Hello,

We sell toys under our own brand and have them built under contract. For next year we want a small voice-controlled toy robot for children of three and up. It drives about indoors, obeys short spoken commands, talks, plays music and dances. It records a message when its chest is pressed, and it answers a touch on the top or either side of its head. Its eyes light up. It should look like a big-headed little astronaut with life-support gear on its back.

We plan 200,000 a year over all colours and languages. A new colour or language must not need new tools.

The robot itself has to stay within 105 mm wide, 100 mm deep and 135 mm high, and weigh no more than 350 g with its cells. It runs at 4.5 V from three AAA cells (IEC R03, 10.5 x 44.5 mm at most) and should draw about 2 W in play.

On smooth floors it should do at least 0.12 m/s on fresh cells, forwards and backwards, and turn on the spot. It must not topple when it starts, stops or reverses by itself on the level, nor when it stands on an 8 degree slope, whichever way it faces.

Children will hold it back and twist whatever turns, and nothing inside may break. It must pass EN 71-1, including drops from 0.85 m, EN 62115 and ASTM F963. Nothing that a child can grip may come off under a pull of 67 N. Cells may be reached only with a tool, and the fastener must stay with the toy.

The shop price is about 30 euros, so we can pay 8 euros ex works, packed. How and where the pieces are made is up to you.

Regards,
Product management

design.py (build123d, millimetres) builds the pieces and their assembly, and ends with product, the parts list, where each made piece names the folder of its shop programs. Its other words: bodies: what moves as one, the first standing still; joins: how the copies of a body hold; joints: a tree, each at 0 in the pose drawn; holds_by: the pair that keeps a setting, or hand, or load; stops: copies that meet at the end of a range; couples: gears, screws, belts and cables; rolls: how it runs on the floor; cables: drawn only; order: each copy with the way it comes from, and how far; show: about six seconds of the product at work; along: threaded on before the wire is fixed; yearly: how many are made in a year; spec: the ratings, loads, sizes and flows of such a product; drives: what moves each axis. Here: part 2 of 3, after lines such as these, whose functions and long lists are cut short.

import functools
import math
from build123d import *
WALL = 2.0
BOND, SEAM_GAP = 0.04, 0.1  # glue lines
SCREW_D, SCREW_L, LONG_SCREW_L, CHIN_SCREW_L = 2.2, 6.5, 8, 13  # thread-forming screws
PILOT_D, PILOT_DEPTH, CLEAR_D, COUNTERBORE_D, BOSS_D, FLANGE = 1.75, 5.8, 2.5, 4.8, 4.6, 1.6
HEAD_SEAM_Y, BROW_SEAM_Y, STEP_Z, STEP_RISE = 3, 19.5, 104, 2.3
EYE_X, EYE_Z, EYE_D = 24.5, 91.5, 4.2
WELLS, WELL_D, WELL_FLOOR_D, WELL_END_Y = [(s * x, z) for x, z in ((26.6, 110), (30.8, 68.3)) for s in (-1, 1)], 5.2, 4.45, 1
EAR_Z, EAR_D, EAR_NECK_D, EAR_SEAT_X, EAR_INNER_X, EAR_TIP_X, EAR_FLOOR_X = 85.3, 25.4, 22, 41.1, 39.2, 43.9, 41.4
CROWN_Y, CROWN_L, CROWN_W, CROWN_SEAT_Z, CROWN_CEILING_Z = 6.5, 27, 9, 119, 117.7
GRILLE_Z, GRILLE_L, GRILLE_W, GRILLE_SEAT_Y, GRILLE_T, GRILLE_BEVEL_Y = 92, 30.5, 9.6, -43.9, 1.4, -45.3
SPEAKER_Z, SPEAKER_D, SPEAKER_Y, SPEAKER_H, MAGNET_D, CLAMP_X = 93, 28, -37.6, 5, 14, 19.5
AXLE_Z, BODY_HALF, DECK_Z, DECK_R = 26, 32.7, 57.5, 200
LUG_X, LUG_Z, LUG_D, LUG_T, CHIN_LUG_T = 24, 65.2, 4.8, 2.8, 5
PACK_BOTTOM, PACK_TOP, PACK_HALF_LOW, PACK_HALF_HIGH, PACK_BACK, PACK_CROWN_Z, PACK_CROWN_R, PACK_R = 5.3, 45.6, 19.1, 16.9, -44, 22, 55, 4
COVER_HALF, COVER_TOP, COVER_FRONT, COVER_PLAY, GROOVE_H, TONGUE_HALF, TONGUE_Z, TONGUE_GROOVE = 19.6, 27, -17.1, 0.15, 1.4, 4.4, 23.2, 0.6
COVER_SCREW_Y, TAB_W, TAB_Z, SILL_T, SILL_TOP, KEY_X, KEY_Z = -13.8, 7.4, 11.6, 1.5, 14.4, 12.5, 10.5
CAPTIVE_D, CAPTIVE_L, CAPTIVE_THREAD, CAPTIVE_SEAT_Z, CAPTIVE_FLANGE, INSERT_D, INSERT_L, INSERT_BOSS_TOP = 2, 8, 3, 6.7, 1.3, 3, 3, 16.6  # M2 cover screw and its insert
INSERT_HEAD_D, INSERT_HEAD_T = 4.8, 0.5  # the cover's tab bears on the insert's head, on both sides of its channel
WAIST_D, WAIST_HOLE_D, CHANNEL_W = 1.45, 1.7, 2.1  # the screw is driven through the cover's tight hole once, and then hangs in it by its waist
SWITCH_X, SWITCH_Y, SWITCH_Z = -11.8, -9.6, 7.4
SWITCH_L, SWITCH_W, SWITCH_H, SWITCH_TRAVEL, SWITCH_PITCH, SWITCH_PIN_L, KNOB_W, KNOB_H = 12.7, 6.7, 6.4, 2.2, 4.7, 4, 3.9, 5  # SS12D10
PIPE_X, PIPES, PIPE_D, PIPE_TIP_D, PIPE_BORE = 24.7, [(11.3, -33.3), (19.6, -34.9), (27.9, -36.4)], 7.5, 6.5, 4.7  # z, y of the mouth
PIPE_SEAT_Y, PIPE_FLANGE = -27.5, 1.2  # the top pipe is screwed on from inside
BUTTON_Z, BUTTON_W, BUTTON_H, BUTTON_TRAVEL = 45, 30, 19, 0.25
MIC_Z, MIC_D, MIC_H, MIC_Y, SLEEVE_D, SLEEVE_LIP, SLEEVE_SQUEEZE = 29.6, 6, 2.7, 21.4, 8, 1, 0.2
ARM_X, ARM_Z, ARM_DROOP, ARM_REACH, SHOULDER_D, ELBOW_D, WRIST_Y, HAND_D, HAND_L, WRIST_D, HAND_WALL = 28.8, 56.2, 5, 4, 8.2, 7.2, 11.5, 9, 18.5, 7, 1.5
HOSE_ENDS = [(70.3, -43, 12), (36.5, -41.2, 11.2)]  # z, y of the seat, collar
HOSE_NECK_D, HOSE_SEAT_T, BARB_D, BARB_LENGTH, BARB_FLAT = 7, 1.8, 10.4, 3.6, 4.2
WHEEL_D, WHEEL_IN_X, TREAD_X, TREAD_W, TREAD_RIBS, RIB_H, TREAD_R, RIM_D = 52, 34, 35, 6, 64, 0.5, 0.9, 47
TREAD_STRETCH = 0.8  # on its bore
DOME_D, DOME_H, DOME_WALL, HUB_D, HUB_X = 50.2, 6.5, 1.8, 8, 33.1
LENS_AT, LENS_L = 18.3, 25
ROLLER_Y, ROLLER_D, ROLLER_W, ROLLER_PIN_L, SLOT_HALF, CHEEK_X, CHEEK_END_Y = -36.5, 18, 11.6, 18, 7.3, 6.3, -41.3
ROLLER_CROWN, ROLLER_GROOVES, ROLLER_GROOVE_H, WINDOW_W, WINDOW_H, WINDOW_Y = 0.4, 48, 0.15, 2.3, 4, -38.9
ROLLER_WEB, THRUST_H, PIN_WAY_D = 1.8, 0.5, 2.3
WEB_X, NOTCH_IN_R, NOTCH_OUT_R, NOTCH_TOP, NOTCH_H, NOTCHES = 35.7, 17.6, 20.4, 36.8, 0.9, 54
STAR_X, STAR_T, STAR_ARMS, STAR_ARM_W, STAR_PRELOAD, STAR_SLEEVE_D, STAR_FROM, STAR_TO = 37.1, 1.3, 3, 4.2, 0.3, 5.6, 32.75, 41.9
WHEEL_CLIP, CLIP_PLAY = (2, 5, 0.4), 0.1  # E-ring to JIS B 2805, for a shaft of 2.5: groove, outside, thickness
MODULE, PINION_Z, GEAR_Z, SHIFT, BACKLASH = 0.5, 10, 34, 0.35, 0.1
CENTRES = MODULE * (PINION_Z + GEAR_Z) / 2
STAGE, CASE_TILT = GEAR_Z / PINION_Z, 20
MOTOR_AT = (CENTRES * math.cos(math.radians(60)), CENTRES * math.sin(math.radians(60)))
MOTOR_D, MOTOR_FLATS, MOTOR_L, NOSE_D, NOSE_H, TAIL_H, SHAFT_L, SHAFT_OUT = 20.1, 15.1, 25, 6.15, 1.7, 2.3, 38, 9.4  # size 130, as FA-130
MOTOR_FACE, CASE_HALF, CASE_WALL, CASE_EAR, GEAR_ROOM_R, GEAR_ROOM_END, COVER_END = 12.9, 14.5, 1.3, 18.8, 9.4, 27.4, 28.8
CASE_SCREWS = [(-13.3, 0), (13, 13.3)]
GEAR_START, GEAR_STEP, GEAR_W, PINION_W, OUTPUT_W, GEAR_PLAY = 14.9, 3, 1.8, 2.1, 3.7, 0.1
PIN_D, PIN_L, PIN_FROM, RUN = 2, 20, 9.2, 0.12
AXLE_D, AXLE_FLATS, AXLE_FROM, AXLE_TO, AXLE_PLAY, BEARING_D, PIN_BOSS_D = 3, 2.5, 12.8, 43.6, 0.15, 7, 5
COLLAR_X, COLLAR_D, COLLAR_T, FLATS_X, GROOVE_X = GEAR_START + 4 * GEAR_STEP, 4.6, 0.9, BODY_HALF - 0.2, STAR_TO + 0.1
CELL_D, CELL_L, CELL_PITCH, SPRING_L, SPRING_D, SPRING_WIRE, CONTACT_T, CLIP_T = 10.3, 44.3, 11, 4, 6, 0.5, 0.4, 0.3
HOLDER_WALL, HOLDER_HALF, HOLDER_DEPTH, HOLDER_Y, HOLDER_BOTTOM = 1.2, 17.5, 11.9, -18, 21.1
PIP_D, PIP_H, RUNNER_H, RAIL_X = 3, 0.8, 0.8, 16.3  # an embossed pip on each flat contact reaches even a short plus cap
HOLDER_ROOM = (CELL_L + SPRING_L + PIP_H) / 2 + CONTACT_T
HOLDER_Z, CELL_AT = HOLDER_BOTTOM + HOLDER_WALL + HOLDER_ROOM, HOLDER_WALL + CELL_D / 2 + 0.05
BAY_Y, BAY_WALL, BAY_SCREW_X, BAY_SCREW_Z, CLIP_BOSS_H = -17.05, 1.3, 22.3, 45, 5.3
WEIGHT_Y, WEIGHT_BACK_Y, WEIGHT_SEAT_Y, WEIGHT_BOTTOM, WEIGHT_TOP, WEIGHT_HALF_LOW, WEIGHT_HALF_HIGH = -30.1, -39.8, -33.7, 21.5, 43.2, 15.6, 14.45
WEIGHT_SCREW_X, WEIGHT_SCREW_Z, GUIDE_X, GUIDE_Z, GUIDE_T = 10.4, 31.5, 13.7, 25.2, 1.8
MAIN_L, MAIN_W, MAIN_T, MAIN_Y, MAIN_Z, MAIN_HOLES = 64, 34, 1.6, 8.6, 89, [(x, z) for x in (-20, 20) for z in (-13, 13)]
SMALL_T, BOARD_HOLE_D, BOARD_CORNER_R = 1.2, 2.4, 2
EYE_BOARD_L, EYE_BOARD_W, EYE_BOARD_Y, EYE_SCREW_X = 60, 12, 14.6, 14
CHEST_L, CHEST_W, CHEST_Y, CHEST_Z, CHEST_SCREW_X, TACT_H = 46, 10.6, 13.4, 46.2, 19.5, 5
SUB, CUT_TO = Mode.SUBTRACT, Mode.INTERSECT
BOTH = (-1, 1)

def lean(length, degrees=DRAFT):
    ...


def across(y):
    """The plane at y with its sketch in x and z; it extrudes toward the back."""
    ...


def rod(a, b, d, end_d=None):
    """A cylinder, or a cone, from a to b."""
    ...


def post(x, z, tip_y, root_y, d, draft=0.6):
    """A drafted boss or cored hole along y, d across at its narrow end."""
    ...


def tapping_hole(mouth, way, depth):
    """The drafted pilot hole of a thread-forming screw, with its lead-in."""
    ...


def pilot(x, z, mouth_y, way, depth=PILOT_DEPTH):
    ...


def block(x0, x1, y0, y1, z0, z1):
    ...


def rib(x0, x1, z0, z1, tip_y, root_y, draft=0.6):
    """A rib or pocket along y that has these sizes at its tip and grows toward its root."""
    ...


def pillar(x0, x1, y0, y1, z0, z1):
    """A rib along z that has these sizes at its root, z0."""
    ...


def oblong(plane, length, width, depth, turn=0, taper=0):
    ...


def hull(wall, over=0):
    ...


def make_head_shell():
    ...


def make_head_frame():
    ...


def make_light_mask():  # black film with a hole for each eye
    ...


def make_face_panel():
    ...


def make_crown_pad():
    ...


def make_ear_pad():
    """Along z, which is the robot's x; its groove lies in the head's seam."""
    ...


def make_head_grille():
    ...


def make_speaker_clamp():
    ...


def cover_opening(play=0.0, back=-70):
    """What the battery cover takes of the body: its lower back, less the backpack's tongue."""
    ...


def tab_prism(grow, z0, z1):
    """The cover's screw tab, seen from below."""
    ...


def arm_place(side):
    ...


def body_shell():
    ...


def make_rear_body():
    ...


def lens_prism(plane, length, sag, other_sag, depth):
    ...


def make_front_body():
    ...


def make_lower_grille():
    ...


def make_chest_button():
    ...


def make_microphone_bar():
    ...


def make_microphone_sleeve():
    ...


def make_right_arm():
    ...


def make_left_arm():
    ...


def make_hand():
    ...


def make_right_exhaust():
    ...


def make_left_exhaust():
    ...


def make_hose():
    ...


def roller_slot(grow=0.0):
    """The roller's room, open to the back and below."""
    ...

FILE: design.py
def weight_outline():
    """Seen from behind, with a gap for the roller's housing, and a notch on each side that the cover's guides slide into."""
    with BuildSketch() as outline:
        Polygon((-WEIGHT_HALF_LOW, WEIGHT_BOTTOM), (WEIGHT_HALF_LOW, WEIGHT_BOTTOM), (WEIGHT_HALF_HIGH, WEIGHT_TOP), (-WEIGHT_HALF_HIGH, WEIGHT_TOP), align=None)
        fillet(outline.vertices().group_by(Axis.Y)[-1], 2.8)
        with Locations((0, TONGUE_Z - 4.6)):
            Rectangle(2 * SLOT_HALF + 3.6, 10, mode=SUB)
        with Locations([(s * (GUIDE_X + 4.6), GUIDE_Z) for s in BOTH]):
            Rectangle(10, GUIDE_T + 0.6, mode=SUB)
        fillet(outline.vertices().filter_by(lambda v: v.Y < WEIGHT_SCREW_Z), 0.5)
    return outline.sketch


WEIGHT_SCREWS = [(s * WEIGHT_SCREW_X, WEIGHT_SCREW_Z) for s in BOTH]
WEIGHT_POCKET_D, BARB_ROOM_D, BARB_ROOM_Y = BOSS_D + 0.6, BARB_D + 0.6, HOSE_ENDS[1][1] + HOSE_SEAT_T + BARB_LENGTH + 0.5


def make_counterweight():
    hose_z, hose_y, collar = HOSE_ENDS[1]
    with BuildPart() as part:
        extrude(across(WEIGHT_Y) * weight_outline(), amount=WEIGHT_Y - WEIGHT_BACK_Y)
        with Locations((0, PACK_BACK + PACK_CROWN_R, PACK_CROWN_Z)):
            Sphere(PACK_CROWN_R - WALL - 0.7, mode=CUT_TO)
        add([rod((0, BARB_ROOM_Y, hose_z), (0, -50, hose_z), BARB_ROOM_D), post(0, hose_z, hose_y + HOSE_SEAT_T + 0.2, -44, collar + 3.5, 10)], mode=SUB)
        for x, z in WEIGHT_SCREWS:
            add([rod((x, WEIGHT_SEAT_Y, z), (x, -50, z), WEIGHT_POCKET_D), rod((x, WEIGHT_SEAT_Y + FLANGE, z), (x, -20, z), WEIGHT_POCKET_D), rod((x, -50, z), (x, -20, z), CLEAR_D)], mode=SUB)
    return part.part


def roller_pin_way(start=-30):
    """The roller's pin is pressed in from the left, through the side wall, to the floor of the right bore."""
    at = lambda x: (x, ROLLER_Y, ROLLER_D / 2)
    mouth = -ROLLER_PIN_L / 2 - 1.2
    return rod(at(start), at(mouth), PIN_WAY_D + 2 * lean(mouth - start), PIN_WAY_D).fuse(rod(at(mouth), at(mouth + 0.4), PIN_WAY_D, PIN_D - 0.05), rod(at(mouth), at(ROLLER_PIN_L / 2), PIN_D - 0.05))


def cheek_window(side, grow=0.0):
    x, z = SLOT_HALF + 0.1, ROLLER_D / 2
    window = lambda inner, y: rib(side * (inner - grow), side * (x + WINDOW_W + grow), z - WINDOW_H / 2 - grow, z + WINDOW_H / 2 + grow, y + grow, -48)
    return window(x, WINDOW_Y).fuse(window(CHEEK_X, CHEEK_END_Y) & block(0, side * (x + 1), -50, 0, 0, 20))


def captive_hole(start=0):
    at = lambda z: (0, COVER_SCREW_Y, z)
    return rod(at(start), at(CAPTIVE_SEAT_Z), COUNTERBORE_D).fuse(rod(at(start), at(CAPTIVE_SEAT_Z + CAPTIVE_FLANGE + 0.5), WAIST_HOLE_D),
                                                                   rod(at(CAPTIVE_SEAT_Z), at(CAPTIVE_SEAT_Z + 0.2), CAPTIVE_D + 0.1, WAIST_HOLE_D))


def make_battery_cover():
    pin_z, housing_y = ROLLER_D / 2, ROLLER_Y + ROLLER_D / 2 + 1.3
    with BuildPart() as inside:  # roller housing, pin seats, two ribs that carry the holder and end in keys, and two guides
        add(roller_slot(1.3))
        for s in BOTH:
            add(rib(s * SLOT_HALF, s * (ROLLER_PIN_L / 2 + 1.7), 0, pin_z + 3.2, ROLLER_Y + 2.5, -46))
            add(rib(s * (KEY_X - 0.55), s * (KEY_X + 0.55), 0, HOLDER_BOTTOM - 0.03 - lean(HOLDER_DEPTH - 1, 0.6), COVER_FRONT - 1.5, -46))
            add(rib(s * GUIDE_X, s * COVER_HALF, GUIDE_Z - GUIDE_T / 2, GUIDE_Z + GUIDE_T / 2, WEIGHT_Y - 1.5, -46))
        add(hull(WALL / 2), mode=CUT_TO)
    with BuildPart() as tab:  # the screw's thread draws back into its channel
        add(rib(0.1 - TAB_W / 2, TAB_W / 2 - 0.1, PACK_BOTTOM - 0.1, TAB_Z - 0.08, COVER_SCREW_Y + TAB_W / 2, housing_y))
        add(tab_prism(0, 0, 20).fuse(block(-5, 5, -30, COVER_FRONT - 0.5, 0, 20)), mode=CUT_TO)
        half, floor = CHANNEL_W / 2, CAPTIVE_SEAT_Z + CAPTIVE_FLANGE
        add([rib(-x, x, floor + lean(COVER_SCREW_Y - y, 0.6) * math.copysign(1, COVER_SCREW_Y - y), 20, y, -5) for x, y in ((half, housing_y), (TAB_W, COVER_SCREW_Y + 1.8))], mode=SUB)
    with BuildPart() as part:
        add(body_shell())
        add(inside.part)
        add(cover_opening(COVER_PLAY), mode=CUT_TO)
        add(roller_slot(), mode=SUB)
        for s in BOTH:
            add(rib(s * (CHEEK_X + 0.05), s * (SLOT_HALF + 0.4), PACK_BOTTOM + 0.5, 16, CHEEK_END_Y, ROLLER_Y + ROLLER_D / 2 + 1))
            add(rib(s * (KEY_X - 0.5), s * (KEY_X + 0.5), KEY_Z - 1.18, KEY_Z + 1.18, COVER_FRONT + SILL_T + 1, COVER_FRONT - 2))
        add(tab.part)
        add([roller_pin_way(), captive_hole(), *[cheek_window(s) for s in BOTH]], mode=SUB)
    return part.part


# ================================================================ wheels: along z, which is the robot's x
def turned(points):
    with BuildPart() as part:
        with BuildSketch(Plane.XZ):
            Polygon(*points, align=None)
        revolve(axis=Axis.Z)
    return part.part


def make_wheel_core():
    """It turns on the clutch hub's sleeve, and is driven by its ring of notches."""
    r, end, bore, top = RIM_D / 2, TREAD_X + TREAD_W, STAR_SLEEVE_D / 2 + 0.05, STAR_X - 0.15
    with BuildPart() as part:
        add(turned([(bore, HUB_X), (HUB_D / 2, HUB_X), (HUB_D / 2, WHEEL_IN_X), (r + 0.9, WHEEL_IN_X), (r + 1.1, WHEEL_IN_X + 0.2), (r + 1.1, TREAD_X), (r, TREAD_X),
                    (r - 0.07, end), (r - 1.5, end), (r - 1.6, WEB_X), (NOTCH_OUT_R, WEB_X), (NOTCH_OUT_R, NOTCH_TOP), (NOTCH_IN_R, NOTCH_TOP), (NOTCH_IN_R, WEB_X),
                    (HUB_D / 2, WEB_X), (HUB_D / 2, top), (bore + 0.3, top), (bore, top - 0.3)]))
        with BuildSketch(Plane.XY.offset(WEB_X)):  # ribs
            with PolarLocations((HUB_D / 2 + NOTCH_IN_R) / 2, 6, start_angle=30):
                Rectangle(NOTCH_IN_R - HUB_D / 2 + 0.6, 1.1)
        extrude(amount=1)
        with BuildSketch(Plane.YZ.offset(NOTCH_IN_R - 0.1), mode=Mode.PRIVATE) as vee:
            Polygon((0, NOTCH_TOP - NOTCH_H), (NOTCH_H + 0.05, NOTCH_TOP + 0.05), (-NOTCH_H - 0.05, NOTCH_TOP + 0.05), align=None)
        notch = extrude(vee.sketch, amount=NOTCH_OUT_R - NOTCH_IN_R + 0.2, dir=(1, 0, 0), mode=Mode.PRIVATE)
        with PolarLocations(0, NOTCHES):
            add(notch, mode=SUB)
    return part.part


def make_clutch_hub():
    """Its arms are flat as moulded, so their noses are drawn into the notches by their preload."""
    tip, nose_in, nose_out = NOTCH_TOP - NOTCH_H + 0.1 - STAR_PRELOAD, NOTCH_IN_R + 0.3, NOTCH_OUT_R - 0.2
    with BuildPart() as part:
        with BuildSketch(Plane.XY.offset(STAR_X)):
            Circle(HUB_D / 2)
            with PolarLocations(nose_out / 2, STAR_ARMS):
                Rectangle(nose_out, STAR_ARM_W)
            fillet(vertices().filter_by(lambda v: math.hypot(v.X, v.Y) < HUB_D), 1)
        extrude(amount=STAR_T)
        with BuildSketch(Plane.YZ.offset(nose_in), mode=Mode.PRIVATE) as vee:
            half = STAR_X - tip + 0.1
            Polygon((-0.1, tip), (0.1, tip), (half, STAR_X), (-half, STAR_X), align=None)
        nose = extrude(vee.sketch, amount=nose_out - nose_in, dir=(1, 0, 0), mode=Mode.PRIVATE)
        with PolarLocations(0, STAR_ARMS):
            add(nose)
        r = STAR_SLEEVE_D / 2
        add(turned([(0, STAR_FROM), (r - 0.3, STAR_FROM), (r - 0.04, STAR_FROM + 0.3), (r, STAR_X), (r, STAR_X + STAR_T), (r - 0.04, STAR_TO - 0.3), (r - 0.3, STAR_TO), (0, STAR_TO)]))
        with BuildSketch(Plane.XY.offset(STAR_FROM)):
            RegularPolygon(AXLE_FLATS / 2 + 0.03, 6, major_radius=False)
        extrude(amount=STAR_TO - STAR_FROM, mode=SUB)
        add(rod((0, 0, STAR_FROM), (0, 0, STAR_FROM + 0.5), AXLE_D + 0.4, AXLE_FLATS - 0.1), mode=SUB)
    return part.part


def make_tread():
    with BuildPart() as part:
        with BuildSketch(Plane.XZ) as section:
            with Locations(((RIM_D - TREAD_STRETCH) / 2, TREAD_X)):
                Rectangle((WHEEL_D - RIM_D + TREAD_STRETCH) / 2, TREAD_W, align=Align.MIN)
            fillet(section.vertices().group_by(Axis.X)[-1], TREAD_R)
        revolve(axis=Axis.Z)
        with BuildSketch(Plane.XY.offset(TREAD_X)):
            with PolarLocations(WHEEL_D / 2, TREAD_RIBS, start_angle=180 / TREAD_RIBS):
                Polygon((-RIB_H, -0.3), (RIB_H, -0.75), (RIB_H, 0.75), (-RIB_H, 0.3), align=None)
        extrude(amount=TREAD_W, mode=SUB)
    return part.part


def dome_cap(wall):
    """The ball whose cap is the dome, set in by wall."""
    rise = DOME_H - 1
    r = (DOME_D ** 2 / 4 + rise ** 2) / (2 * rise)
    return Pos(0, 0, TREAD_X + TREAD_W + DOME_H - r) * Solid.make_sphere(r - wall, Plane.XZ)


def make_wheel_dome():
    base, spigot = TREAD_X + TREAD_W, RIM_D / 2 - 1.55 - BOND
    with BuildPart() as hollows:
        add(lens_prism(Plane((0, LENS_AT, base)), LENS_L, 2.8, 2.2, 10))
        add(oblong(Plane((0, -20.5, base)), 4, 1.2, 10))
        add(dome_cap(0.7), mode=SUB)
    with BuildPart() as part:
        add(turned([(0, base - 2.4), (spigot - 0.3, base - 2.4), (spigot, base - 2.1), (spigot, base), (DOME_D / 2, base), (DOME_D / 2 - 0.1, base + 10), (0, base + 10)]))
        add(dome_cap(0), mode=CUT_TO)
        fillet(part.edges().filter_by(lambda e: e.length > 150 and e.center().Z > base + 0.5), 0.6)
        add(rod((0, 0, base - 3), (0, 0, base + 9), 2 * spigot - 2.4, 2 * spigot - 2.7) & dome_cap(DOME_WALL), mode=SUB)
        add(hollows.part, mode=SUB)
        foot, top, bore = STAR_X + STAR_T + 0.05, base + DOME_H - DOME_WALL + 0.3, STAR_SLEEVE_D / 2 + 0.07  # a socket steadies the wheel on the clutch hub
        add(turned([(bore + 0.2, foot), (bore + 0.95, foot), (bore + 1.03, top), (bore - 0.08, top), (bore, foot + 0.2)]))
    return part.part


def make_roller():
    r, w, bore, hub = ROLLER_D / 2, ROLLER_W / 2, PIN_D / 2 + RUN / 2, CHEEK_X - 0.2
    with BuildPart() as part:
        with BuildSketch(Plane.XZ):
            with BuildLine():
                side = [(r - ROLLER_CROWN, w - 0.7), (r - 1.1, w), (r - 2, w), (r - 2.1, ROLLER_WEB / 2), (bore + 2.1, ROLLER_WEB / 2), (bore + 2, hub - THRUST_H),
                        (bore + 0.7, hub - THRUST_H), (bore + 0.6, hub), (bore, hub)]
                Polyline(*side, *[(x, -z) for x, z in side[::-1]])
                crown = ThreePointArc((r - ROLLER_CROWN, 0.7 - w), (r, 0), side[0])
            make_face()
        revolve(axis=Axis.Z)
        with BuildSketch(mode=Mode.PRIVATE) as vee:  # fine grooves follow the crown
            Polygon((r - ROLLER_GROOVE_H, 0), (r + ROLLER_GROOVE_H, -0.4), (r + ROLLER_GROOVE_H, 0.4), align=None)
        centre = Axis((r - crown.radius, 0, 0), (0, 1, 0))
        groove = revolve(vee.sketch.rotate(centre, -11), centre, 22, mode=Mode.PRIVATE)
        with PolarLocations(0, ROLLER_GROOVES, start_angle=180 / ROLLER_GROOVES):
            add(groove, mode=SUB)
    return part.part


# ================================================================ drive: x leads from the axle to the gear pin, z is the robot's x
def gear_outline(teeth, shift):
    """Involute teeth of 20 degrees with round roots; the first points along x."""
    pitch_r, pressure = MODULE * teeth / 2, math.radians(20)
    base_r, tip_r, root_r = pitch_r * math.cos(pressure), pitch_r + MODULE * (1 + shift), pitch_r - MODULE * (1.25 - shift)
    involute = lambda a: math.tan(a) - a
    thick = MODULE * (math.pi / 2 + 2 * shift * math.tan(pressure)) - BACKLASH / 2
    half = lambda r: thick / (2 * pitch_r) + involute(pressure) - involute(math.acos(min(base_r / r, 1)))
    at = lambda r, a: Vector(r * math.cos(a), r * math.sin(a))
    flank_r = root_r + MODULE / 4
    radii = [flank_r, *([(flank_r + base_r) / 2] if base_r > flank_r + 0.05 else []), *[base_r + (tip_r - base_r) * f for f in (0.05, 0.3, 0.55, 0.8, 1)]]
    edges, step = [], math.tau / teeth
    for a in (k * step for k in range(teeth)):
        up, down = [at(r, a - half(r)) for r in radii], [at(r, a + half(r)) for r in radii[::-1]]
        edges += [Edge.make_spline(up), Edge.make_three_point_arc(up[-1], at(tip_r, a), down[0]), Edge.make_spline(down),
                  Edge.make_three_point_arc(down[-1], at(root_r, a + step / 2), at(flank_r, a + step - half(flank_r)))]
    return Face(Wire(edges))


def bore(d, z0, z1, at=(0, 0), lead=0.25):
    """A hole from z0 to z1 with a lead-in at z0."""
    return rod((*at, z0), (*at, z1), d).fuse(rod((*at, z0), (*at, z0 + math.copysign(lead, z1 - z0)), d + 2 * lead, d))


def make_motor_pinion():
    with BuildPart() as part:
        extrude(gear_outline(PINION_Z, SHIFT), amount=PINION_W)
        add(bore(PIN_D - 0.05, 0, 3), mode=SUB)
    return part.part


def make_compound_gear():
    with BuildPart() as part:
        extrude(gear_outline(GEAR_Z, -SHIFT), amount=GEAR_W)
        extrude(gear_outline(PINION_Z, SHIFT), amount=2 * GEAR_STEP - GEAR_PLAY)
        add(bore(PIN_D + RUN, 0, 7), mode=SUB)
    return part.part


def make_output_gear():
    """Its rim reaches back round the second gear's pinion; its hub is pressed up to the axle's collar."""
    rim = GEAR_STEP - GEAR_PLAY - OUTPUT_W
    with BuildPart() as part:
        extrude(Pos(0, 0, rim) * gear_outline(GEAR_Z, -SHIFT), amount=OUTPUT_W)
        Cylinder(3, GEAR_STEP, align=(Align.CENTER, Align.CENTER, Align.MIN))
        add([rod((0, 0, 0), (0, 0, rim), 7.2, 7.6), bore(AXLE_D - 0.05, GEAR_STEP, rim)], mode=SUB)
        add(turned([(3, GEAR_STEP), (3.2, 1.6), (6, 1.6), (6.2, GEAR_STEP)]), mode=SUB)
    return part.part


def axle_profile():
    """Radius and height: a journal for the second gear, the output gear's seat, the collar that keeps it in the case, the bearing, and the end for the wheel."""
    step, j, r, end = GEAR_START + 3 * GEAR_STEP, PIN_D / 2, AXLE_D / 2, AXLE_FLATS / 2
    return [(0, AXLE_FROM), (j - 0.25, AXLE_FROM), (j, AXLE_FROM + 0.25), (j, step + 0.1), (r, step + 0.7), (r, COLLAR_X), (COLLAR_D / 2, COLLAR_X), (COLLAR_D / 2, COLLAR_X + COLLAR_T),
            (r, COLLAR_X + COLLAR_T), (r, GROOVE_X), (end, GROOVE_X), (end, AXLE_TO - 0.3), (end - 0.3, AXLE_TO), (0, AXLE_TO)]


def make_axle():
    groove_d, _, clip_t = WHEEL_CLIP
    with BuildPart() as part:
        add(turned(axle_profile()))
        with BuildSketch(Plane.XY.offset(FLATS_X)):
            Circle(AXLE_D)
            RegularPolygon(AXLE_FLATS / 2, 6, major_radius=False, mode=SUB)
        extrude(amount=GROOVE_X - FLATS_X, mode=SUB)
        with BuildSketch(Plane.XY.offset(GROOVE_X)):
            Circle(AXLE_D)
            Circle(groove_d / 2, mode=SUB)
        extrude(amount=clip_t + CLIP_PLAY, mode=SUB)
    return part.part


def tapered(outline, *levels):
    """A solid through the sketch outline(grow) at each (z, grow)."""
    return Solid.make_loft([(Pos(0, 0, z) * outline(grow)).faces()[0].outer_wire() for z, grow in levels], True)


def motor_section(grow, at=(0, 0)):
    with BuildSketch() as section, Locations(at):
        Circle(MOTOR_D / 2 + grow, mode=Mode.ADD)
        Rectangle(30, MOTOR_FLATS + 2 * grow, mode=CUT_TO)
    return section.sketch


def frame_section(grow):
    u, v = MOTOR_AT
    with BuildSketch() as section:
        with Locations((u, v), (u, -v)):
            Circle(MOTOR_D / 2 + CASE_WALL + grow)
        with Locations((u, 0)):
            Rectangle(CENTRES + 4.4 + 2 * grow, 8)
        Rectangle(60, 2 * (v + 6.1 + grow), mode=CUT_TO)
    return section.sketch


def motor_pocket(grow=0.0, top=MOTOR_FACE):
    return tapered(lambda g: motor_section(g, MOTOR_AT), (top, 0.04 + grow), (-20, 0.04 + grow + lean(top + 20, 0.55)))


OTHER_SIDE = Rot(180, 0, 0)


def make_motor_frame():
    """Each motor slides in from the far end, and its nose sits in the near end's plate."""
    (tube_u, _), screw_at = CASE_SCREWS
    with BuildPart() as part:
        add(tapered(frame_section, (-CASE_HALF, 0), (0, lean(CASE_HALF, 0.6)), (CASE_HALF, 0)))
        for side in (Location(), OTHER_SIDE):
            add([side * rod((tube_u, 0, CASE_EAR), (tube_u, 0, 0), 4.2, 4.6), side * pillar(tube_u, 1, -0.9, 0.9, 0, 6)])
            add(side * rod((*screw_at, CASE_EAR), (*screw_at, CASE_HALF), 4.2, 4.3))
            add(side * rod((0, 0, GEAR_START + GEAR_STEP - GEAR_PLAY), (0, 0, CASE_HALF), 3.9, 4))
            add(side * rod((CENTRES, 0, GEAR_START - GEAR_PLAY), (CENTRES, 0, CASE_HALF), 3.9))
        for side in (Location(), OTHER_SIDE):
            holes = [motor_pocket(), bore(NOSE_D + 0.07, MOTOR_FACE, 16, MOTOR_AT), tapping_hole((tube_u, 0, CASE_EAR), (0, 0, -1), 12), tapping_hole((*screw_at, CASE_EAR), (0, 0, -1), CASE_EAR - MOTOR_FACE),
                     bore(PIN_D + RUN, GEAR_START + GEAR_STEP - GEAR_PLAY, AXLE_FROM - AXLE_PLAY), rod((CENTRES, 0, GEAR_START - GEAR_PLAY), (CENTRES, 0, PIN_FROM + 2.9), PIN_D + 0.04, PIN_D - 0.02),
                     rod((CENTRES, 0, PIN_FROM + 2.9), (CENTRES, 0, PIN_FROM), PIN_D - 0.02)]
            add([side * hole for hole in holes], mode=SUB)
    return part.part


def gear_room(grow):
    with BuildSketch() as section:
        with Locations((CENTRES / 2, 0)):
            SlotCenterToCenter(CENTRES, 2 * (GEAR_ROOM_R + grow))
        with Locations(MOTOR_AT):
            Circle(3.6 + grow)
    return section.sketch


def shaft_notch(grow=0.0):
    """Room in the cover's rim for the rear end of the other motor's shaft."""
    u, v = MOTOR_AT
    return block(u - 1.6 - grow, u + 1.6 + grow, -v - 4, -v + 2, 10, SHAFT_L - SHAFT_OUT - MOTOR_FACE + 0.8 + grow)


def make_gear_cover():
    draft, stack, thrust = lean(COVER_END - CASE_HALF, 0.65), GEAR_START + 4 * GEAR_STEP, COLLAR_X + COLLAR_T + 0.2
    with BuildPart() as part:
        add(tapered(gear_room, (CASE_HALF, CASE_WALL), (COVER_END, CASE_WALL - draft)))
        add([rod((*at, CASE_EAR - 0.8), (*at, CASE_EAR + 1.5), 6.4) for at in CASE_SCREWS])
        add([rod((0, 0, COVER_END), (0, 0, BODY_HALF - 0.2), BEARING_D + 0.06, BEARING_D - 0.03), rod((CENTRES, 0, COVER_END), (CENTRES, 0, BODY_HALF - WALL - 0.4), PIN_BOSS_D)])
        add(tapered(gear_room, (CASE_HALF, 0), (GEAR_ROOM_END, -draft)), mode=SUB)
        add(rod((CENTRES, 0, stack), (CENTRES, 0, COVER_END), 4))
        add([shaft_notch(), rod((0, 0, stack), (0, 0, thrust), COLLAR_D + 0.5), bore(AXLE_D + RUN, thrust, 40), bore(PIN_D + 0.06, stack, PIN_FROM + PIN_L + 0.2, (CENTRES, 0))], mode=SUB)
        for at in CASE_SCREWS:
            add([rod((*at, 10), (*at, CASE_EAR), 4.5, 4.3), rod((*at, 10), (*at, 25), CLEAR_D)], mode=SUB)
    return part.part


# ================================================================ cell holder and bay. The holder lies on its floor, the cells along y
LEG_END, PLATE_TOP, PLATE_EDGE, PLATE_SPLIT, BEND_R, SPRING_FREE = 8.6, 10.6, 16.3, 0.6, 0.4, 7
HALF_TURN = Rot(0, 0, 180)


def make_cell_holder():
    end, side_in, split = HOLDER_ROOM + HOLDER_WALL, PLATE_EDGE + 0.05, -CELL_PITCH / 2
    slot, lip = HOLDER_ROOM - CONTACT_T - 0.02, HOLDER_ROOM - CONTACT_T - 1.2
    rect = lambda w, l: lambda g: Face.make_rect(2 * (w + g), 2 * (l + g))
    with BuildPart() as part:
        add(tapered(rect(HOLDER_HALF, end), (0, 0), (HOLDER_DEPTH, -0.11)))
        add(tapered(rect(side_in, HOLDER_ROOM), (HOLDER_WALL, 0), (HOLDER_DEPTH, 0.1)), mode=SUB)
        with BuildSketch(Plane.YZ):  # ramps at both ends, and for a finger
            Polygon((-13, HOLDER_DEPTH + 0.1), (-8, 9), (8, 9), (13, HOLDER_DEPTH + 0.1), align=None)
            Polygon((end - 4, HOLDER_DEPTH), (end, PLATE_TOP), (end, HOLDER_DEPTH), align=None)
            mirror(about=Plane.YZ)
        extrude(amount=HOLDER_HALF, both=True, mode=SUB)
        for x in (CELL_PITCH / 2 - 1.3, HOLDER_HALF - 1.1):  # runners, between which the end contacts lie sunk
            for s in BOTH:
                with BuildSketch(Plane.YZ.offset(s * x)):
                    Polygon((-end, 0), (1.5 - end, -RUNNER_H), (end - 1.5, -RUNNER_H), (end, 0), align=None)
                extrude(amount=1, dir=(s, 0, 0))
        for turn in (Location(), HALF_TURN):  # dividers, and the lips behind which the contacts stand
            add([turn * b for b in (block(split - 0.5, split + 0.5, -lip, lip, HOLDER_WALL, 3.6), pillar(split - PLATE_SPLIT + 0.02, split + PLATE_SPLIT - 0.02, lip + 0.3, end - 0.5, HOLDER_WALL, 9.5),
                                    *[pillar(a, b, lip, slot, HOLDER_WALL, 9.5) for a, b in ((split - 1.5, split + 1.5), (15.3, side_in + 0.5), (-15.3, -side_in - 0.5))])])
            ways = ((-side_in, split - PLATE_SPLIT + 0.02, slot, HOLDER_WALL + 0.1), (-side_in, split - PLATE_SPLIT + 0.02, slot - BEND_R, BEND_R + 0.1),
                    (-CELL_PITCH - SPRING_D / 2 - 0.3, -CELL_PITCH + SPRING_D / 2 + 0.3, slot - SPRING_FREE - 0.3, HOLDER_WALL + 0.1))  # for an end contact, its bend and its spring
            add([turn * block(x0, x1, y, HOLDER_ROOM, 0, z) for x0, x1, y, z in ways], mode=SUB)
        with BuildSketch(), Locations((0, -end)):  # pull tab
            RectangleRounded(10, 12, 2)
            with Locations((0, 3.2)):
                Rectangle(12, 6, mode=SUB)
        extrude(amount=HOLDER_WALL + 0.2)
        add(block(-3.5, 3.5, -end - 5.5, -end - 4.3, HOLDER_WALL, 3))
    return part.part


def strip(start, heading, t, radius, *run):
    """The edge of a bent strip: straight lengths and bend angles in turn, along its middle from start."""
    at, left, right, edges = Vector(start), [], [], []
    side = lambda: Vector(0, t / 2).rotate(Axis.Z, heading)
    edges.append(Edge.make_line(at - side(), at + side()))
    for k, step in enumerate(run):
        if k % 2:
            centre = at + side().normalized() * math.copysign(radius + t / 2, step)
            swing = lambda p, f: centre + (p - centre).rotate(Axis.Z, step * f)
            edges += [Edge.make_three_point_arc(p, swing(p, 0.5), swing(p, 1)) for p in (at + side(), at - side())]
            at, heading = swing(at, 1), heading + step
        else:
            ahead = Vector(step, 0).rotate(Axis.Z, heading)
            edges += [Edge.make_line(p, p + ahead) for p in (at + side(), at - side())]
            at += ahead
    return Face(Wire.combine([*edges, Edge.make_line(at - side(), at + side())])[0])


LINK_L, END_W, PLATE_H = PLATE_EDGE + CELL_PITCH / 2 - PLATE_SPLIT + 0.05, PLATE_EDGE - CELL_PITCH / 2 - PLATE_SPLIT + 0.05, PLATE_TOP - HOLDER_WALL
BARB_H, BARB_L, LINK_BARB_AT, END_BARB_AT = 0.3, 1.2, -2.8, 7.2  # the barbs bite into the holder's slots


def link_outline():
    x, y = LINK_L / 2, PLATE_H / 2
    right = [(x - 0.5, -y), (x, 0.5 - y), (x, LINK_BARB_AT), (x + BARB_H, LINK_BARB_AT + BARB_L), (x, LINK_BARB_AT + BARB_L), (x, y)]
    return right + [(-u, v) for u, v in right[::-1]]


LINK_X, END_X = PLATE_EDGE + 0.04 - LINK_L / 2, END_W / 2 - PLATE_EDGE - 0.04
LINK_PIPS, END_PIP = [(x - LINK_X, CELL_AT - HOLDER_WALL - PLATE_H / 2) for x in (0, CELL_PITCH)], (PLATE_TOP - CELL_AT, -CELL_PITCH - END_X)


def pip(at, z):
    """An embossed cone on a cell's axis: it meets the cell's plus, or centres a spring."""
    return rod((*at, z), (*at, z + PIP_H), PIP_D + 2 * PIP_H, PIP_D)


def make_link_contact():
    with BuildPart() as part:
        with BuildSketch():
            Polygon(*link_outline(), align=None)
        extrude(amount=CONTACT_T)
        add([pip(at, CONTACT_T) for at in LINK_PIPS])
        add([pip(at, 0) for at in LINK_PIPS], mode=SUB)
    return part.part


END_RUN = (PLATE_TOP - BEND_R, 90, LEG_END)


def end_barb(side):
    return [(END_BARB_AT, side * END_W / 2), (END_BARB_AT + BARB_L, side * (END_W / 2 + BARB_H)), (END_BARB_AT + BARB_L, side * END_W / 2)]


def make_end_contact():
    """Its plate stands in the holder, and its leg lies under the floor."""
    with BuildPart() as part:
        extrude(Plane.XZ * strip((0, CONTACT_T / 2), 0, CONTACT_T, BEND_R, *END_RUN), amount=END_W / 2, both=True)
        with BuildSketch():
            Polygon(*end_barb(-1), align=None)
            mirror(about=Plane.XZ)
        extrude(amount=CONTACT_T, dir=(0, 0, 1))
        add(pip(END_PIP, CONTACT_T))
        add(pip(END_PIP, 0), mode=SUB)
    return part.part


CLIP_W, CLIP_TAIL, CLIP_EYE_X, CLIP_EYE_D, CLIP_R, CLIP_RUN = 5, 6, -4.4, 1.2, 0.6, (9, -25, 16.35, 65, 3.8)
CLIP_FREE = 6.5  # degrees that it is bent further than it sits: 1.7 mm and 1.4 N at its tip


def make_bay_clip():
    with BuildPart() as part:
        extrude(Plane.XZ * strip((-CLIP_TAIL, CLIP_T / 2), 0, CLIP_T, CLIP_R, *CLIP_RUN), amount=CLIP_W / 2, both=True)
        Hole(CLEAR_D / 2)
        with Locations((CLIP_EYE_X, 0)):
            Hole(CLIP_EYE_D / 2)
    return part.part


def make_battery_bay():
    front, inner, top = BAY_Y + BAY_WALL, HOLDER_HALF + 0.2, HOLDER_Z + HOLDER_ROOM + HOLDER_WALL + 0.3
    low, held, hook = SILL_TOP + 0.5, SWITCH_Z + SWITCH_H + 0.05, SWITCH_Y + SWITCH_W / 2 + 0.15
    with BuildPart() as fingers:  # they hold the switch down between its pins, and hook over its front
        with BuildSketch(Plane.YZ):
            Polygon((front - 0.3, low + 3.7), (front - 0.3, low), (front + 0.3, low), (front + 0.3, held), (hook, held), (hook, held - 1.5), (hook + 1.2, held - 1.5), (hook + 1.2, held + 1.3), align=None)
        extrude(amount=-20)
        add([rib(x - 0.7, x + 0.7, 0, 30, hook + 2, BAY_Y) for x in (SWITCH_X - SWITCH_PITCH / 2, SWITCH_X + SWITCH_PITCH / 2)], mode=CUT_TO)
    with BuildPart() as part:
        add([rib(-inner - 1.2, inner + 1.2, low, top + 1.2, front, BAY_Y), fingers.part])
        for s in BOTH:
            add(rib(s * (inner + 0.1), s * (inner + 1.1), 23, top + 1.1, -27, BAY_Y))
            add(oblong(across(front).shift_origin((s * (BAY_SCREW_X - 2.5), front, BAY_SCREW_Z)), 10.2, 5.2, BAY_WALL))
            add(post(s * CELL_PITCH, HOLDER_Z, front + CLIP_BOSS_H, front, BOSS_D))
        add(rib(-inner - 0.5, inner + 0.5, top + 0.1, top + 1.1, -27, BAY_Y))
        add(block(-INSERT_D - 0.4, INSERT_D + 0.4, BAY_Y - 1, front + 1, 0, INSERT_BOSS_TOP + 0.5), mode=SUB)
        for s in BOTH:
            add(block(s * CELL_PITCH - 3, s * CELL_PITCH + 3, BAY_Y - 1, front + 1, HOLDER_Z - s * 10.5, HOLDER_Z - s * 23.5), mode=SUB)
            add([pilot(s * CELL_PITCH, HOLDER_Z, front + CLIP_BOSS_H, -1, 8), rod((s * BAY_SCREW_X, -20, BAY_SCREW_Z), (s * BAY_SCREW_X, -10, BAY_SCREW_Z), CLEAR_D)], mode=SUB)
    return part.part


def make_cell_spring():
    return turned([(SPRING_D / 2 - SPRING_WIRE, 0), (SPRING_D / 2, 0), (SPRING_D / 2, SPRING_L), (SPRING_D / 2 - SPRING_WIRE, SPRING_L)])


# ================================================================ boards and electrodes
FOIL_L, FOIL_W, FOIL_T = 16, 8, 0.1
LEAD_HOLE_D, LED_PITCH = 0.8, 2.54

JST = {"XH": (2.5, 1, 2.45, 2.35, 3.4, 7, 9.8), "PH": (2, 0.8, 1.95, 1.7, 2.8, 6, 8), "ZH": (1.5, 0.7, 1.5, 1.3, 2.2, 4.5, 5.6)}  # pitch, hole, end, front, back, height, height with its plug
SOCKETS = {"Battery": (-12.6, -12.5, 2, "XH"), "Motor": (-1.5, -12.5, 5, "PH"), "Chest": (11.4, -12.5, 4, "PH"),
           "Speaker": (11, 12.5, 2, "PH"), "Eye": (-11, 12.5, 2, "ZH"), "Touch": (0, 12.5, 3, "PH")}  # x, y, ways, series: no two are alike
EYE_PADS, CHEST_PADS, MIC_PADS = [(x, 3.6) for x in (5, 7.6)], [(x, 3) for x in (-6, -8.4, -10.8, -13.2)], [(x, -3) for x in (6, 8.4)]


def socket_pins(x, y, ways, series):
    return [(x + (k - (ways - 1) / 2) * JST[series][0], y) for k in range(ways)]


def board(length, width, thickness, screws, *leads):
    with BuildPart() as part:
        with BuildSketch():
            RectangleRounded(length, width, BOARD_CORNER_R)
            with Locations(*screws):
                Circle(BOARD_HOLE_D / 2, mode=SUB)
            for points, d in leads:
                with Locations(*points):
                    Circle(d / 2, mode=SUB)
        extrude(amount=thickness)
    return part.part


def make_main_board():
    return board(MAIN_L, MAIN_W, MAIN_T, MAIN_HOLES, *[(socket_pins(*s), JST[s[-1]][1]) for s in SOCKETS.values()])


def make_eye_board():
    return board(EYE_BOARD_L, EYE_BOARD_W, SMALL_T, [(s * EYE_SCREW_X, 0) for s in BOTH], ([(s * EYE_X + k * LED_PITCH / 2, 0) for s in BOTH for k in BOTH] + EYE_PADS, LEAD_HOLE_D))


def make_chest_board():
    return board(CHEST_L, CHEST_W, SMALL_T, [(s * CHEST_SCREW_X, 0) for s in BOTH], (CHEST_PADS + MIC_PADS, LEAD_HOLE_D))


def make_touch_foil():
    with BuildPart() as part:
        with BuildSketch():
            RectangleRounded(FOIL_L, FOIL_W, 2)
        extrude(amount=FOIL_T)
    return part.part


# ================================================================ bought parts
TERMINAL_U, TERMINAL_Z = 2.8, 2 - MOTOR_L


def make_screw(length):
    r = SCREW_D / 2
    with BuildPart() as part:
        add(turned([(0, -length), (0.2, -length), (r, 1.76 - length), (r, 0), (2.1, 0), (2.1, 1.06), (1.4, 1.83), (0, 1.83)]))
        with BuildSketch(Plane.XY.offset(1.83)):
            Rectangle(2.2, 0.5)
            Rectangle(0.5, 2.2)
        extrude(amount=-1, mode=SUB)
    return part.part


def make_captive_screw():
    """M2 pan head, waisted above its thread."""
    r, waist, thread = CAPTIVE_D / 2, WAIST_D / 2, CAPTIVE_THREAD - CAPTIVE_L
    with BuildPart() as part:
        add(turned([(0, -CAPTIVE_L), (waist, -CAPTIVE_L), (r, 0.25 - CAPTIVE_L), (r, thread), (waist, thread), (waist, 0), (2, 0), (2, 0.7), (1.2, 1.6), (0, 1.6)]))
        with BuildSketch(Plane.XY.offset(1.6)):
            Rectangle(2, 0.5)
            Rectangle(0.5, 2)
        extrude(amount=-1, mode=SUB)
    return part.part


def make_insert():
    # Its knurl melts into the boss, and is drawn at the size of its hole
    bore_r, r, head_r = CAPTIVE_D / 2, INSERT_D / 2, INSERT_HEAD_D / 2
    return turned([(bore_r, 0), (head_r, 0), (head_r, -INSERT_HEAD_T), (r, -INSERT_HEAD_T), (r, -INSERT_L), (bore_r, -INSERT_L)])


def make_e_clip(groove_d, d, thickness):
    with BuildPart() as part:
        with BuildSketch():
            Circle(d / 2)
            Circle(groove_d / 2, mode=SUB)
            Rectangle(d, 0.85 * groove_d, align=(Align.MIN, Align.CENTER), mode=SUB)
        extrude(amount=thickness)
    return part.part


def make_pin(length):
    r = PIN_D / 2
    return turned([(0, 0), (r - 0.2, 0), (r, 0.2), (r, length - 0.2), (r - 0.2, length), (0, length)])


def make_motor_can():
    with BuildPart() as part:
        extrude(motor_section(0), amount=-MOTOR_L)
        add([rod((0, 0, 0), (0, 0, NOSE_H), NOSE_D), rod((0, 0, -MOTOR_L), (0, 0, -MOTOR_L - TAIL_H), 10)])
        add([block(s * TERMINAL_U - 0.75, s * TERMINAL_U + 0.75, 7, MOTOR_FLATS / 2 + 1.2, TERMINAL_Z - 0.2, TERMINAL_Z + 0.2) for s in BOTH])
        add([rod((0, 0, NOSE_H), (0, 0, -MOTOR_L - TAIL_H), PIN_D + 0.06), rod((0, 0, -4), (0, 0, -16), 12.8)], mode=SUB)
    return part.part


def make_motor_rotor():
    return turned([(0, SHAFT_OUT - SHAFT_L), (1, SHAFT_OUT - SHAFT_L), (1, -15.9), (6.1, -15.9), (6.1, -4.1), (1, -4.1), (1, SHAFT_OUT - 0.2), (0.8, SHAFT_OUT), (0, SHAFT_OUT)])


def make_motor_capacitor():
    """In the motor's frame: it lies on the flat of the can, with a lead to each terminal."""
    v = MOTOR_FLATS / 2
    with BuildPart() as part:
        add(rod((0, v, TERMINAL_Z + 5), (0, v + 1.5, TERMINAL_Z + 5), 4))
        add([rod((s * 1.1, v + 0.7, TERMINAL_Z + 4.2), (s * TERMINAL_U, v + 0.7, TERMINAL_Z + 0.1), 0.45) for s in BOTH])
        add(block(-5, 5, 0, 12, TERMINAL_Z - 1, TERMINAL_Z + 0.2), mode=SUB)
    return part.part


def make_cell():
    r = CELL_D / 2
    return turned([(0, 0), (r - 0.4, 0), (r, 0.5), (r, 42.6), (r - 0.4, 43.1), (1.85, 43.1), (1.85, CELL_L), (0, CELL_L)])


def make_speaker():
    r, m = SPEAKER_D / 2, MAGNET_D / 2
    with BuildPart() as part:
        add(turned([(0, 0.5), (m - 2, 1.3), (r - 1.5, 0.4), (r - 1.5, 0), (r, 0), (r, 2.2), (r - 3, 3), (m, 3), (m, SPEAKER_H), (0, SPEAKER_H)]))
        add([block(s * 1.5, s * 3.5, 8, 10.5, 3, 3.4) for s in BOTH])
    return part.part


def make_microphone():
    with BuildPart() as part:
        Cylinder(MIC_D / 2, MIC_H, align=(Align.CENTER, Align.CENTER, Align.MAX))
        add([rod((s * 1.2, 0, -MIC_H), (s * 1.2, 0, -MIC_H - 0.3), 1.2) for s in BOTH])
    return part.part


def make_eye_led():
    with BuildPart() as part:
        add([rod((0, 0, 0), (0, 0, 1), 5.8), rod((0, 0, 1), (0, 0, 8.4), 5)])
        fillet(part.edges().sort_by(Axis.Z)[-1], 2.45)
        add([rod((s * LED_PITCH / 2, 0, 0), (s * LED_PITCH / 2, 0, -SMALL_T - 1), 0.6) for s in BOTH])
    return part.part


def make_tactile_switch():
    with BuildPart() as part:
        add([block(-3, 3, -3, 3, 0, 3.5), *[block(s * 3, s * 4.5, k * 1.9, k * 2.6, 0, 0.3) for s in BOTH for k in BOTH]])
        add([rod((0, 0, 2), (0, 0, 4), 3.6), rod((0, 0, 2 - BUTTON_TRAVEL), (0, 0, 2.8), 4.8)], mode=SUB)
    return part.part


def make_tactile_plunger():
    return turned([(0, 2), (2.3, 2), (2.3, 2.8), (1.75, 2.8), (1.75, TACT_H), (0, TACT_H)])


def make_slide_switch():
    k = KNOB_W / 2 + SWITCH_TRAVEL / 2
    with BuildPart() as part:
        add(block(-SWITCH_L / 2, SWITCH_L / 2, -SWITCH_W / 2, SWITCH_W / 2, 0, SWITCH_H))
        add([block(x - 0.65, x + 0.65, -0.4, 0.4, SWITCH_H, SWITCH_H + SWITCH_PIN_L) for x in (-SWITCH_PITCH, 0, SWITCH_PITCH)])
        add([block(-4.6, 4.6, -2.45, 2.45, 0.5, 2.5), block(-k, k, -KNOB_W / 2 - 0.05, KNOB_W / 2 + 0.05, -1, 1)], mode=SUB)
    return part.part


def make_switch_slider():
    with BuildPart() as part:
        add([block(-3, 3, -2.4, 2.4, 0.55, 2.45), block(-KNOB_W / 2, KNOB_W / 2, -KNOB_W / 2, KNOB_W / 2, -KNOB_H, 1)])
    return part.part


def make_socket(ways, series):
    """JST, top entry, with its keyway."""
    pitch, hole, end, front, back, height, _ = JST[series]
    half, floor = (ways - 1) * pitch / 2 + end, 0.3 * height
    with BuildPart() as part:
        add(block(-half, half, -front, back, 0, height))
        add([block(0.5 - half, half - 0.5, 0.5 - front, back - 0.5, floor, height), block(-0.5, 0.5, -front, 0, floor, height)], mode=SUB)
        add([rod((x, y, 0), (x, y, -MAIN_T - 1.4), hole - 0.2) for x, y in socket_pins(0, 0, ways, series)])
    return part.part


def make_plug(ways, series):
    pitch, _, end, front, back, height, top = JST[series]
    half, floor = (ways - 1) * pitch / 2 + end, 0.3 * height
    with BuildPart() as part:
        add([block(0.47 - half, half - 0.47, 0.5 - front, back - 0.5, floor, top), block(-0.45, 0.45, -front, 0, floor, top), block(-half, half, -front, back - 0.5, height + 0.5, top)])
    return part.part


# ================================================================ where things stand
def facing(at, way, x_dir=(1, 0, 0)):
    return Plane(at, x_dir=x_dir, z_dir=way).location


FRONT, BACK, UP, DOWN, RIGHT, LEFT = [0, 1, 0], [0, -1, 0], [0, 0, 1], [0, 0, -1], [1, 0, 0], [-1, 0, 0]
RIGHT_CASE = facing((0, 0, AXLE_Z), RIGHT, (0, math.cos(math.radians(CASE_TILT)), math.sin(math.radians(CASE_TILT))))
CASES = [RIGHT_CASE, RIGHT_CASE * OTHER_SIDE]
MOTORS = [case * Pos(*MOTOR_AT, MOTOR_FACE) for case in CASES]
WHEELS = [facing((0, 0, AXLE_Z), way, FRONT) * Rot(0, 0, turn) for way, turn in ((RIGHT, 68), (LEFT, -60))]
CAPTIVE = facing((0, COVER_SCREW_Y, CAPTIVE_SEAT_Z), DOWN, BACK)
HOLDER = facing((0, HOLDER_Y, HOLDER_Z), BACK)
MAIN = facing((0, MAIN_Y, MAIN_Z), BACK)
EYE_BOARD, CHEST_BOARD = facing((0, EYE_BOARD_Y, EYE_Z), FRONT, LEFT), facing((0, CHEST_Y, CHEST_Z), FRONT, LEFT)
SPEAKER = facing((0, SPEAKER_Y, SPEAKER_Z), FRONT, LEFT)
EARS = [facing((0, HEAD_SEAM_Y, EAR_Z), way, FRONT) for way in (RIGHT, LEFT)]
CLIP_Y = BAY_Y + BAY_WALL + CLIP_BOSS_H
CLIPS = [facing((s * CELL_PITCH, CLIP_Y, HOLDER_Z), FRONT, (0, 0, -s)) for s in BOTH]
CELLS = [HOLDER * Pos(k * CELL_PITCH, 0, CELL_AT) * facing((0, way * (CONTACT_T - HOLDER_ROOM), 0), (0, way, 0)) for k, way in ((-1, 1), (0, -1), (1, 1))]
CROWN_FOIL = Pos(0, CROWN_Y + CROWN_W / 2 + 1.4, CROWN_CEILING_Z) * Rot(0.5, 0, 0) * Pos(0, -CROWN_W / 2 - 1.4, -FOIL_T)


def gear_places():
    """Pinion, three compound gears and output gear, each turned so that its teeth lie in the gaps of the one before."""
    spots = [MOTOR_AT, (CENTRES, 0), (0, 0), (CENTRES, 0), (0, 0)]
    places, turn = [Pos(*MOTOR_AT, GEAR_START - GEAR_PLAY)], 0
    for k, (a, b) in enumerate(zip(spots, spots[1:])):
        line = math.degrees(math.atan2(b[1] - a[1], b[0] - a[0]))
        turn = line + 180 + (180 - (turn - line) * PINION_Z) / GEAR_Z
        places.append(Pos(*b, GEAR_START + k * GEAR_STEP) * Rot(0, 0, turn))
    return places


GEARS = gear_places()
SCREWS = {  # the face that each bears on, and the way it comes from
    "Head screw": [((x, WELL_END_Y - FLANGE, z), BACK) for x, z in WELLS],
    "Body screw": [((s * LUG_X, LUG_T, LUG_Z), FRONT) for s in BOTH],
    "Chin screw": [((s * PIPE_X, -FLANGE, PIPES[0][0]), BACK) for s in BOTH],
    "Exhaust screw": [((s * PIPE_X, PIPE_SEAT_Y + PIPE_FLANGE, PIPES[-1][0]), FRONT) for s in BOTH],
    "Board screw": [((x, MAIN_Y - MAIN_T, MAIN_Z + z), BACK) for x, z in MAIN_HOLES] + [((s * EYE_SCREW_X, EYE_BOARD_Y, EYE_Z), BACK) for s in BOTH]
    + [((s * CHEST_SCREW_X, CHEST_Y, CHEST_Z), BACK) for s in BOTH],
    "Speaker screw": [((s * CLAMP_X, SPEAKER_Y + SPEAKER_H + FLANGE, SPEAKER_Z), FRONT) for s in BOTH],
    "Bay screw": [((s * BAY_SCREW_X, BAY_Y + BAY_WALL, BAY_SCREW_Z), FRONT) for s in BOTH],
    "Case screw": [((case * Pos(*at, CASE_EAR + 1.5)).position, way) for case, way in zip(CASES, (RIGHT, LEFT)) for at in CASE_SCREWS],
    "Weight screw": [((x, WEIGHT_SEAT_Y + FLANGE, z), FRONT) for x, z in WEIGHT_SCREWS],
}


def screws(name):
    return [Plane(at, z_dir=way).location for at, way in SCREWS[name]]


def on_main(name, make):
    x, y, ways, series = SOCKETS[name]
    return MAIN * Pos(x, y, MAIN_T) * make(ways, series)


if __name__ == "__main__":
    screw, long_screw, gear_pin, motor_can, motor_rotor, motor_capacitor = make_screw(SCREW_L), make_screw(LONG_SCREW_L), make_pin(PIN_L), make_motor_can(), make_motor_rotor(), make_motor_capacitor()
    ear_pad, touch_foil, eye_led, hand, wheel_core, tread, wheel_dome = make_ear_pad(), make_touch_foil(), make_eye_led(), make_hand(), make_wheel_core(), make_tread(), make_wheel_dome()
    gear_cover, motor_pinion, compound_gear, output_gear, axle = make_gear_cover(), make_motor_pinion(), make_compound_gear(), make_output_gear(), make_axle()
    link_contact, end_contact, bay_clip, cell_spring, cell = make_link_contact(), make_end_contact(), make_bay_clip(), make_cell_spring(), make_cell()
    clutch_hub, wheel_clip, chin_screw = make_clutch_hub(), make_e_clip(*WHEEL_CLIP), make_screw(CHIN_SCREW_L)
    assembly = Compound(children=[
        make_rear_body(),  # Rear body-1
        make_front_body(),  # Front body-1
        make_lower_grille(),  # Lower grille-1
        make_chest_button(),  # Chest button-1
        make_microphone_bar(),  # Microphone bar-1
        make_right_exhaust(),  # Right exhaust-1
        make_left_exhaust(),  # Left exhaust-1
        arm_place(1) * make_right_arm(),  # Right arm-1
        arm_place(-1) * make_left_arm(),  # Left arm-1
        *[arm_place(s) * facing((ARM_REACH, WRIST_Y, 0), FRONT) * hand for s in (1, -1)],  # Hand
        make_head_shell(),  # Head shell-1
        make_head_frame(),  # Head frame-1
        make_light_mask(),  # Light mask-1
        make_face_panel(),  # Face panel-1
        make_crown_pad(),  # Crown pad-1
        *[place * ear_pad for place in EARS],  # Ear pad
        facing((0, GRILLE_SEAT_Y, GRILLE_Z), BACK) * make_head_grille(),  # Head grille-1
        make_hose(),  # Hose-1
        *[place * wheel_core for place in WHEELS],  # Wheel core
        *[place * clutch_hub for place in WHEELS],  # Clutch hub
        *[place * Pos(0, 0, GROOVE_X + CLIP_PLAY / 2) * wheel_clip for place in WHEELS],  # Wheel clip
        *[place * tread for place in WHEELS],  # Tread
        *[place * wheel_dome for place in WHEELS],  # Wheel dome
        make_battery_cover(),  # Battery cover-1
        facing((0, ROLLER_Y, ROLLER_D / 2), RIGHT, FRONT) * make_roller(),  # Roller-1
        facing((-ROLLER_PIN_L / 2, ROLLER_Y, ROLLER_D / 2), RIGHT, FRONT) * make_pin(ROLLER_PIN_L),  # Roller pin-1
        RIGHT_CASE * make_motor_frame(),  # Motor frame-1
        *[case * gear_cover for case in CASES],  # Gear cover
        *[place * motor_can for place in MOTORS],  # Motor can
        *[place * motor_rotor for place in MOTORS],  # Motor rotor
        *[place * motor_capacitor for place in MOTORS],  # Motor capacitor
        *[case * GEARS[0] * motor_pinion for case in CASES],  # Motor pinion
        *[case * place * compound_gear for case in CASES for place in GEARS[1:4]],  # Compound gear
        *[case * GEARS[4] * output_gear for case in CASES],  # Output gear
        *[place * axle for place in WHEELS],  # Axle
        *[case * Pos(CENTRES, 0, PIN_FROM) * gear_pin for case in CASES],  # Gear pin
        make_counterweight(),  # Counterweight-1
        make_battery_bay(),  # Battery bay-1
        *[place * bay_clip for place in CLIPS],  # Bay clip
        *[place * Pos(0, 0, CLIP_T) * screw for place in CLIPS],  # Clip screw
        HOLDER * make_cell_holder(),  # Cell holder-1
        *[HOLDER * turn * facing((LINK_X, HOLDER_ROOM, HOLDER_WALL + PLATE_H / 2), BACK) * link_contact for turn in (Location(), HALF_TURN)],  # Link contact
        *[HOLDER * turn * facing((END_X, HOLDER_ROOM, PLATE_TOP), BACK, DOWN) * end_contact for turn in (Location(), HALF_TURN)],  # End contact
        *[place * cell_spring for place in CELLS],  # Cell spring
        *[place * Pos(0, 0, SPRING_L) * cell for place in CELLS],  # Cell
        Pos(SWITCH_X, SWITCH_Y, SWITCH_Z) * make_slide_switch(),  # Power switch-1
        Pos(SWITCH_X + SWITCH_TRAVEL / 2, SWITCH_Y, SWITCH_Z) * make_switch_slider(),  # Power switch slider-1
        MAIN * make_main_board(),  # Main board-1
        on_main("Battery", make_socket),  # Battery socket-1
        on_main("Battery", make_plug),  # Battery plug-1
        on_main("Motor", make_socket),  # Motor socket-1
        on_main("Motor", make_plug),  # Motor plug-1
        on_main("Chest", make_socket),  # Chest socket-1
        on_main("Chest", make_plug),  # Chest plug-1
        on_main("Speaker", make_socket),  # Speaker socket-1
        on_main("Speaker", make_plug),  # Speaker plug-1
        on_main("Eye", make_socket),  # Eye socket-1
        on_main("Eye", make_plug),  # Eye plug-1
        on_main("Touch", make_socket),  # Touch socket-1
        on_main("Touch", make_plug),  # Touch plug-1
        EYE_BOARD * make_eye_board(),  # Eye board-1
        *[EYE_BOARD * Pos(s * EYE_X, 0, SMALL_T) * eye_led for s in BOTH],  # Eye LED
        CHEST_BOARD * make_chest_board(),  # Chest board-1
        CHEST_BOARD * Pos(0, 0, SMALL_T) * make_tactile_switch(),  # Tactile switch-1
        CHEST_BOARD * Pos(0, 0, SMALL_T) * make_tactile_plunger(),  # Tactile switch plunger-1
        facing((0, MIC_Y, MIC_Z), FRONT, LEFT) * make_microphone(),  # Microphone-1
        facing((0, MIC_Y, MIC_Z), FRONT, LEFT) * make_microphone_sleeve(),  # Microphone sleeve-1
        SPEAKER * make_speaker(),  # Speaker-1
        SPEAKER * Pos(0, 0, SPEAKER_H) * make_speaker_clamp(),  # Speaker clamp-1
        *[place * touch_foil for place in [*[ear * Pos(0, 0, EAR_FLOOR_X - FOIL_T) for ear in EARS], CROWN_FOIL]],  # Touch foil
        *[place * screw for place in screws("Head screw")],  # Head screw
        *[place * long_screw for place in screws("Body screw")],  # Body screw
        *[place * chin_screw for place in screws("Chin screw")],  # Chin screw
        *[place * screw for place in screws("Exhaust screw")],  # Exhaust screw
        *[place * screw for place in screws("Board screw")],  # Board screw
        *[place * screw for place in screws("Speaker screw")],  # Speaker screw
        *[place * screw for place in screws("Bay screw")],  # Bay screw
        *[place * screw for place in screws("Case screw")],  # Case screw
        *[place * screw for place in screws("Weight screw")],  # Weight screw
        CAPTIVE * make_captive_screw(),  # Cover screw-1
        facing((0, COVER_SCREW_Y, TAB_Z), DOWN) * make_insert(),  # Cover insert-1
    ])


# ================================================================ product
RED, BLACK = "#c8103e plastic", "black plastic"


def made(name, material="ABS", finish=BLACK, **more):
    return {name: {"folder": name.lower().replace(" ", "_"), "material": material, "finish": finish, **more}}
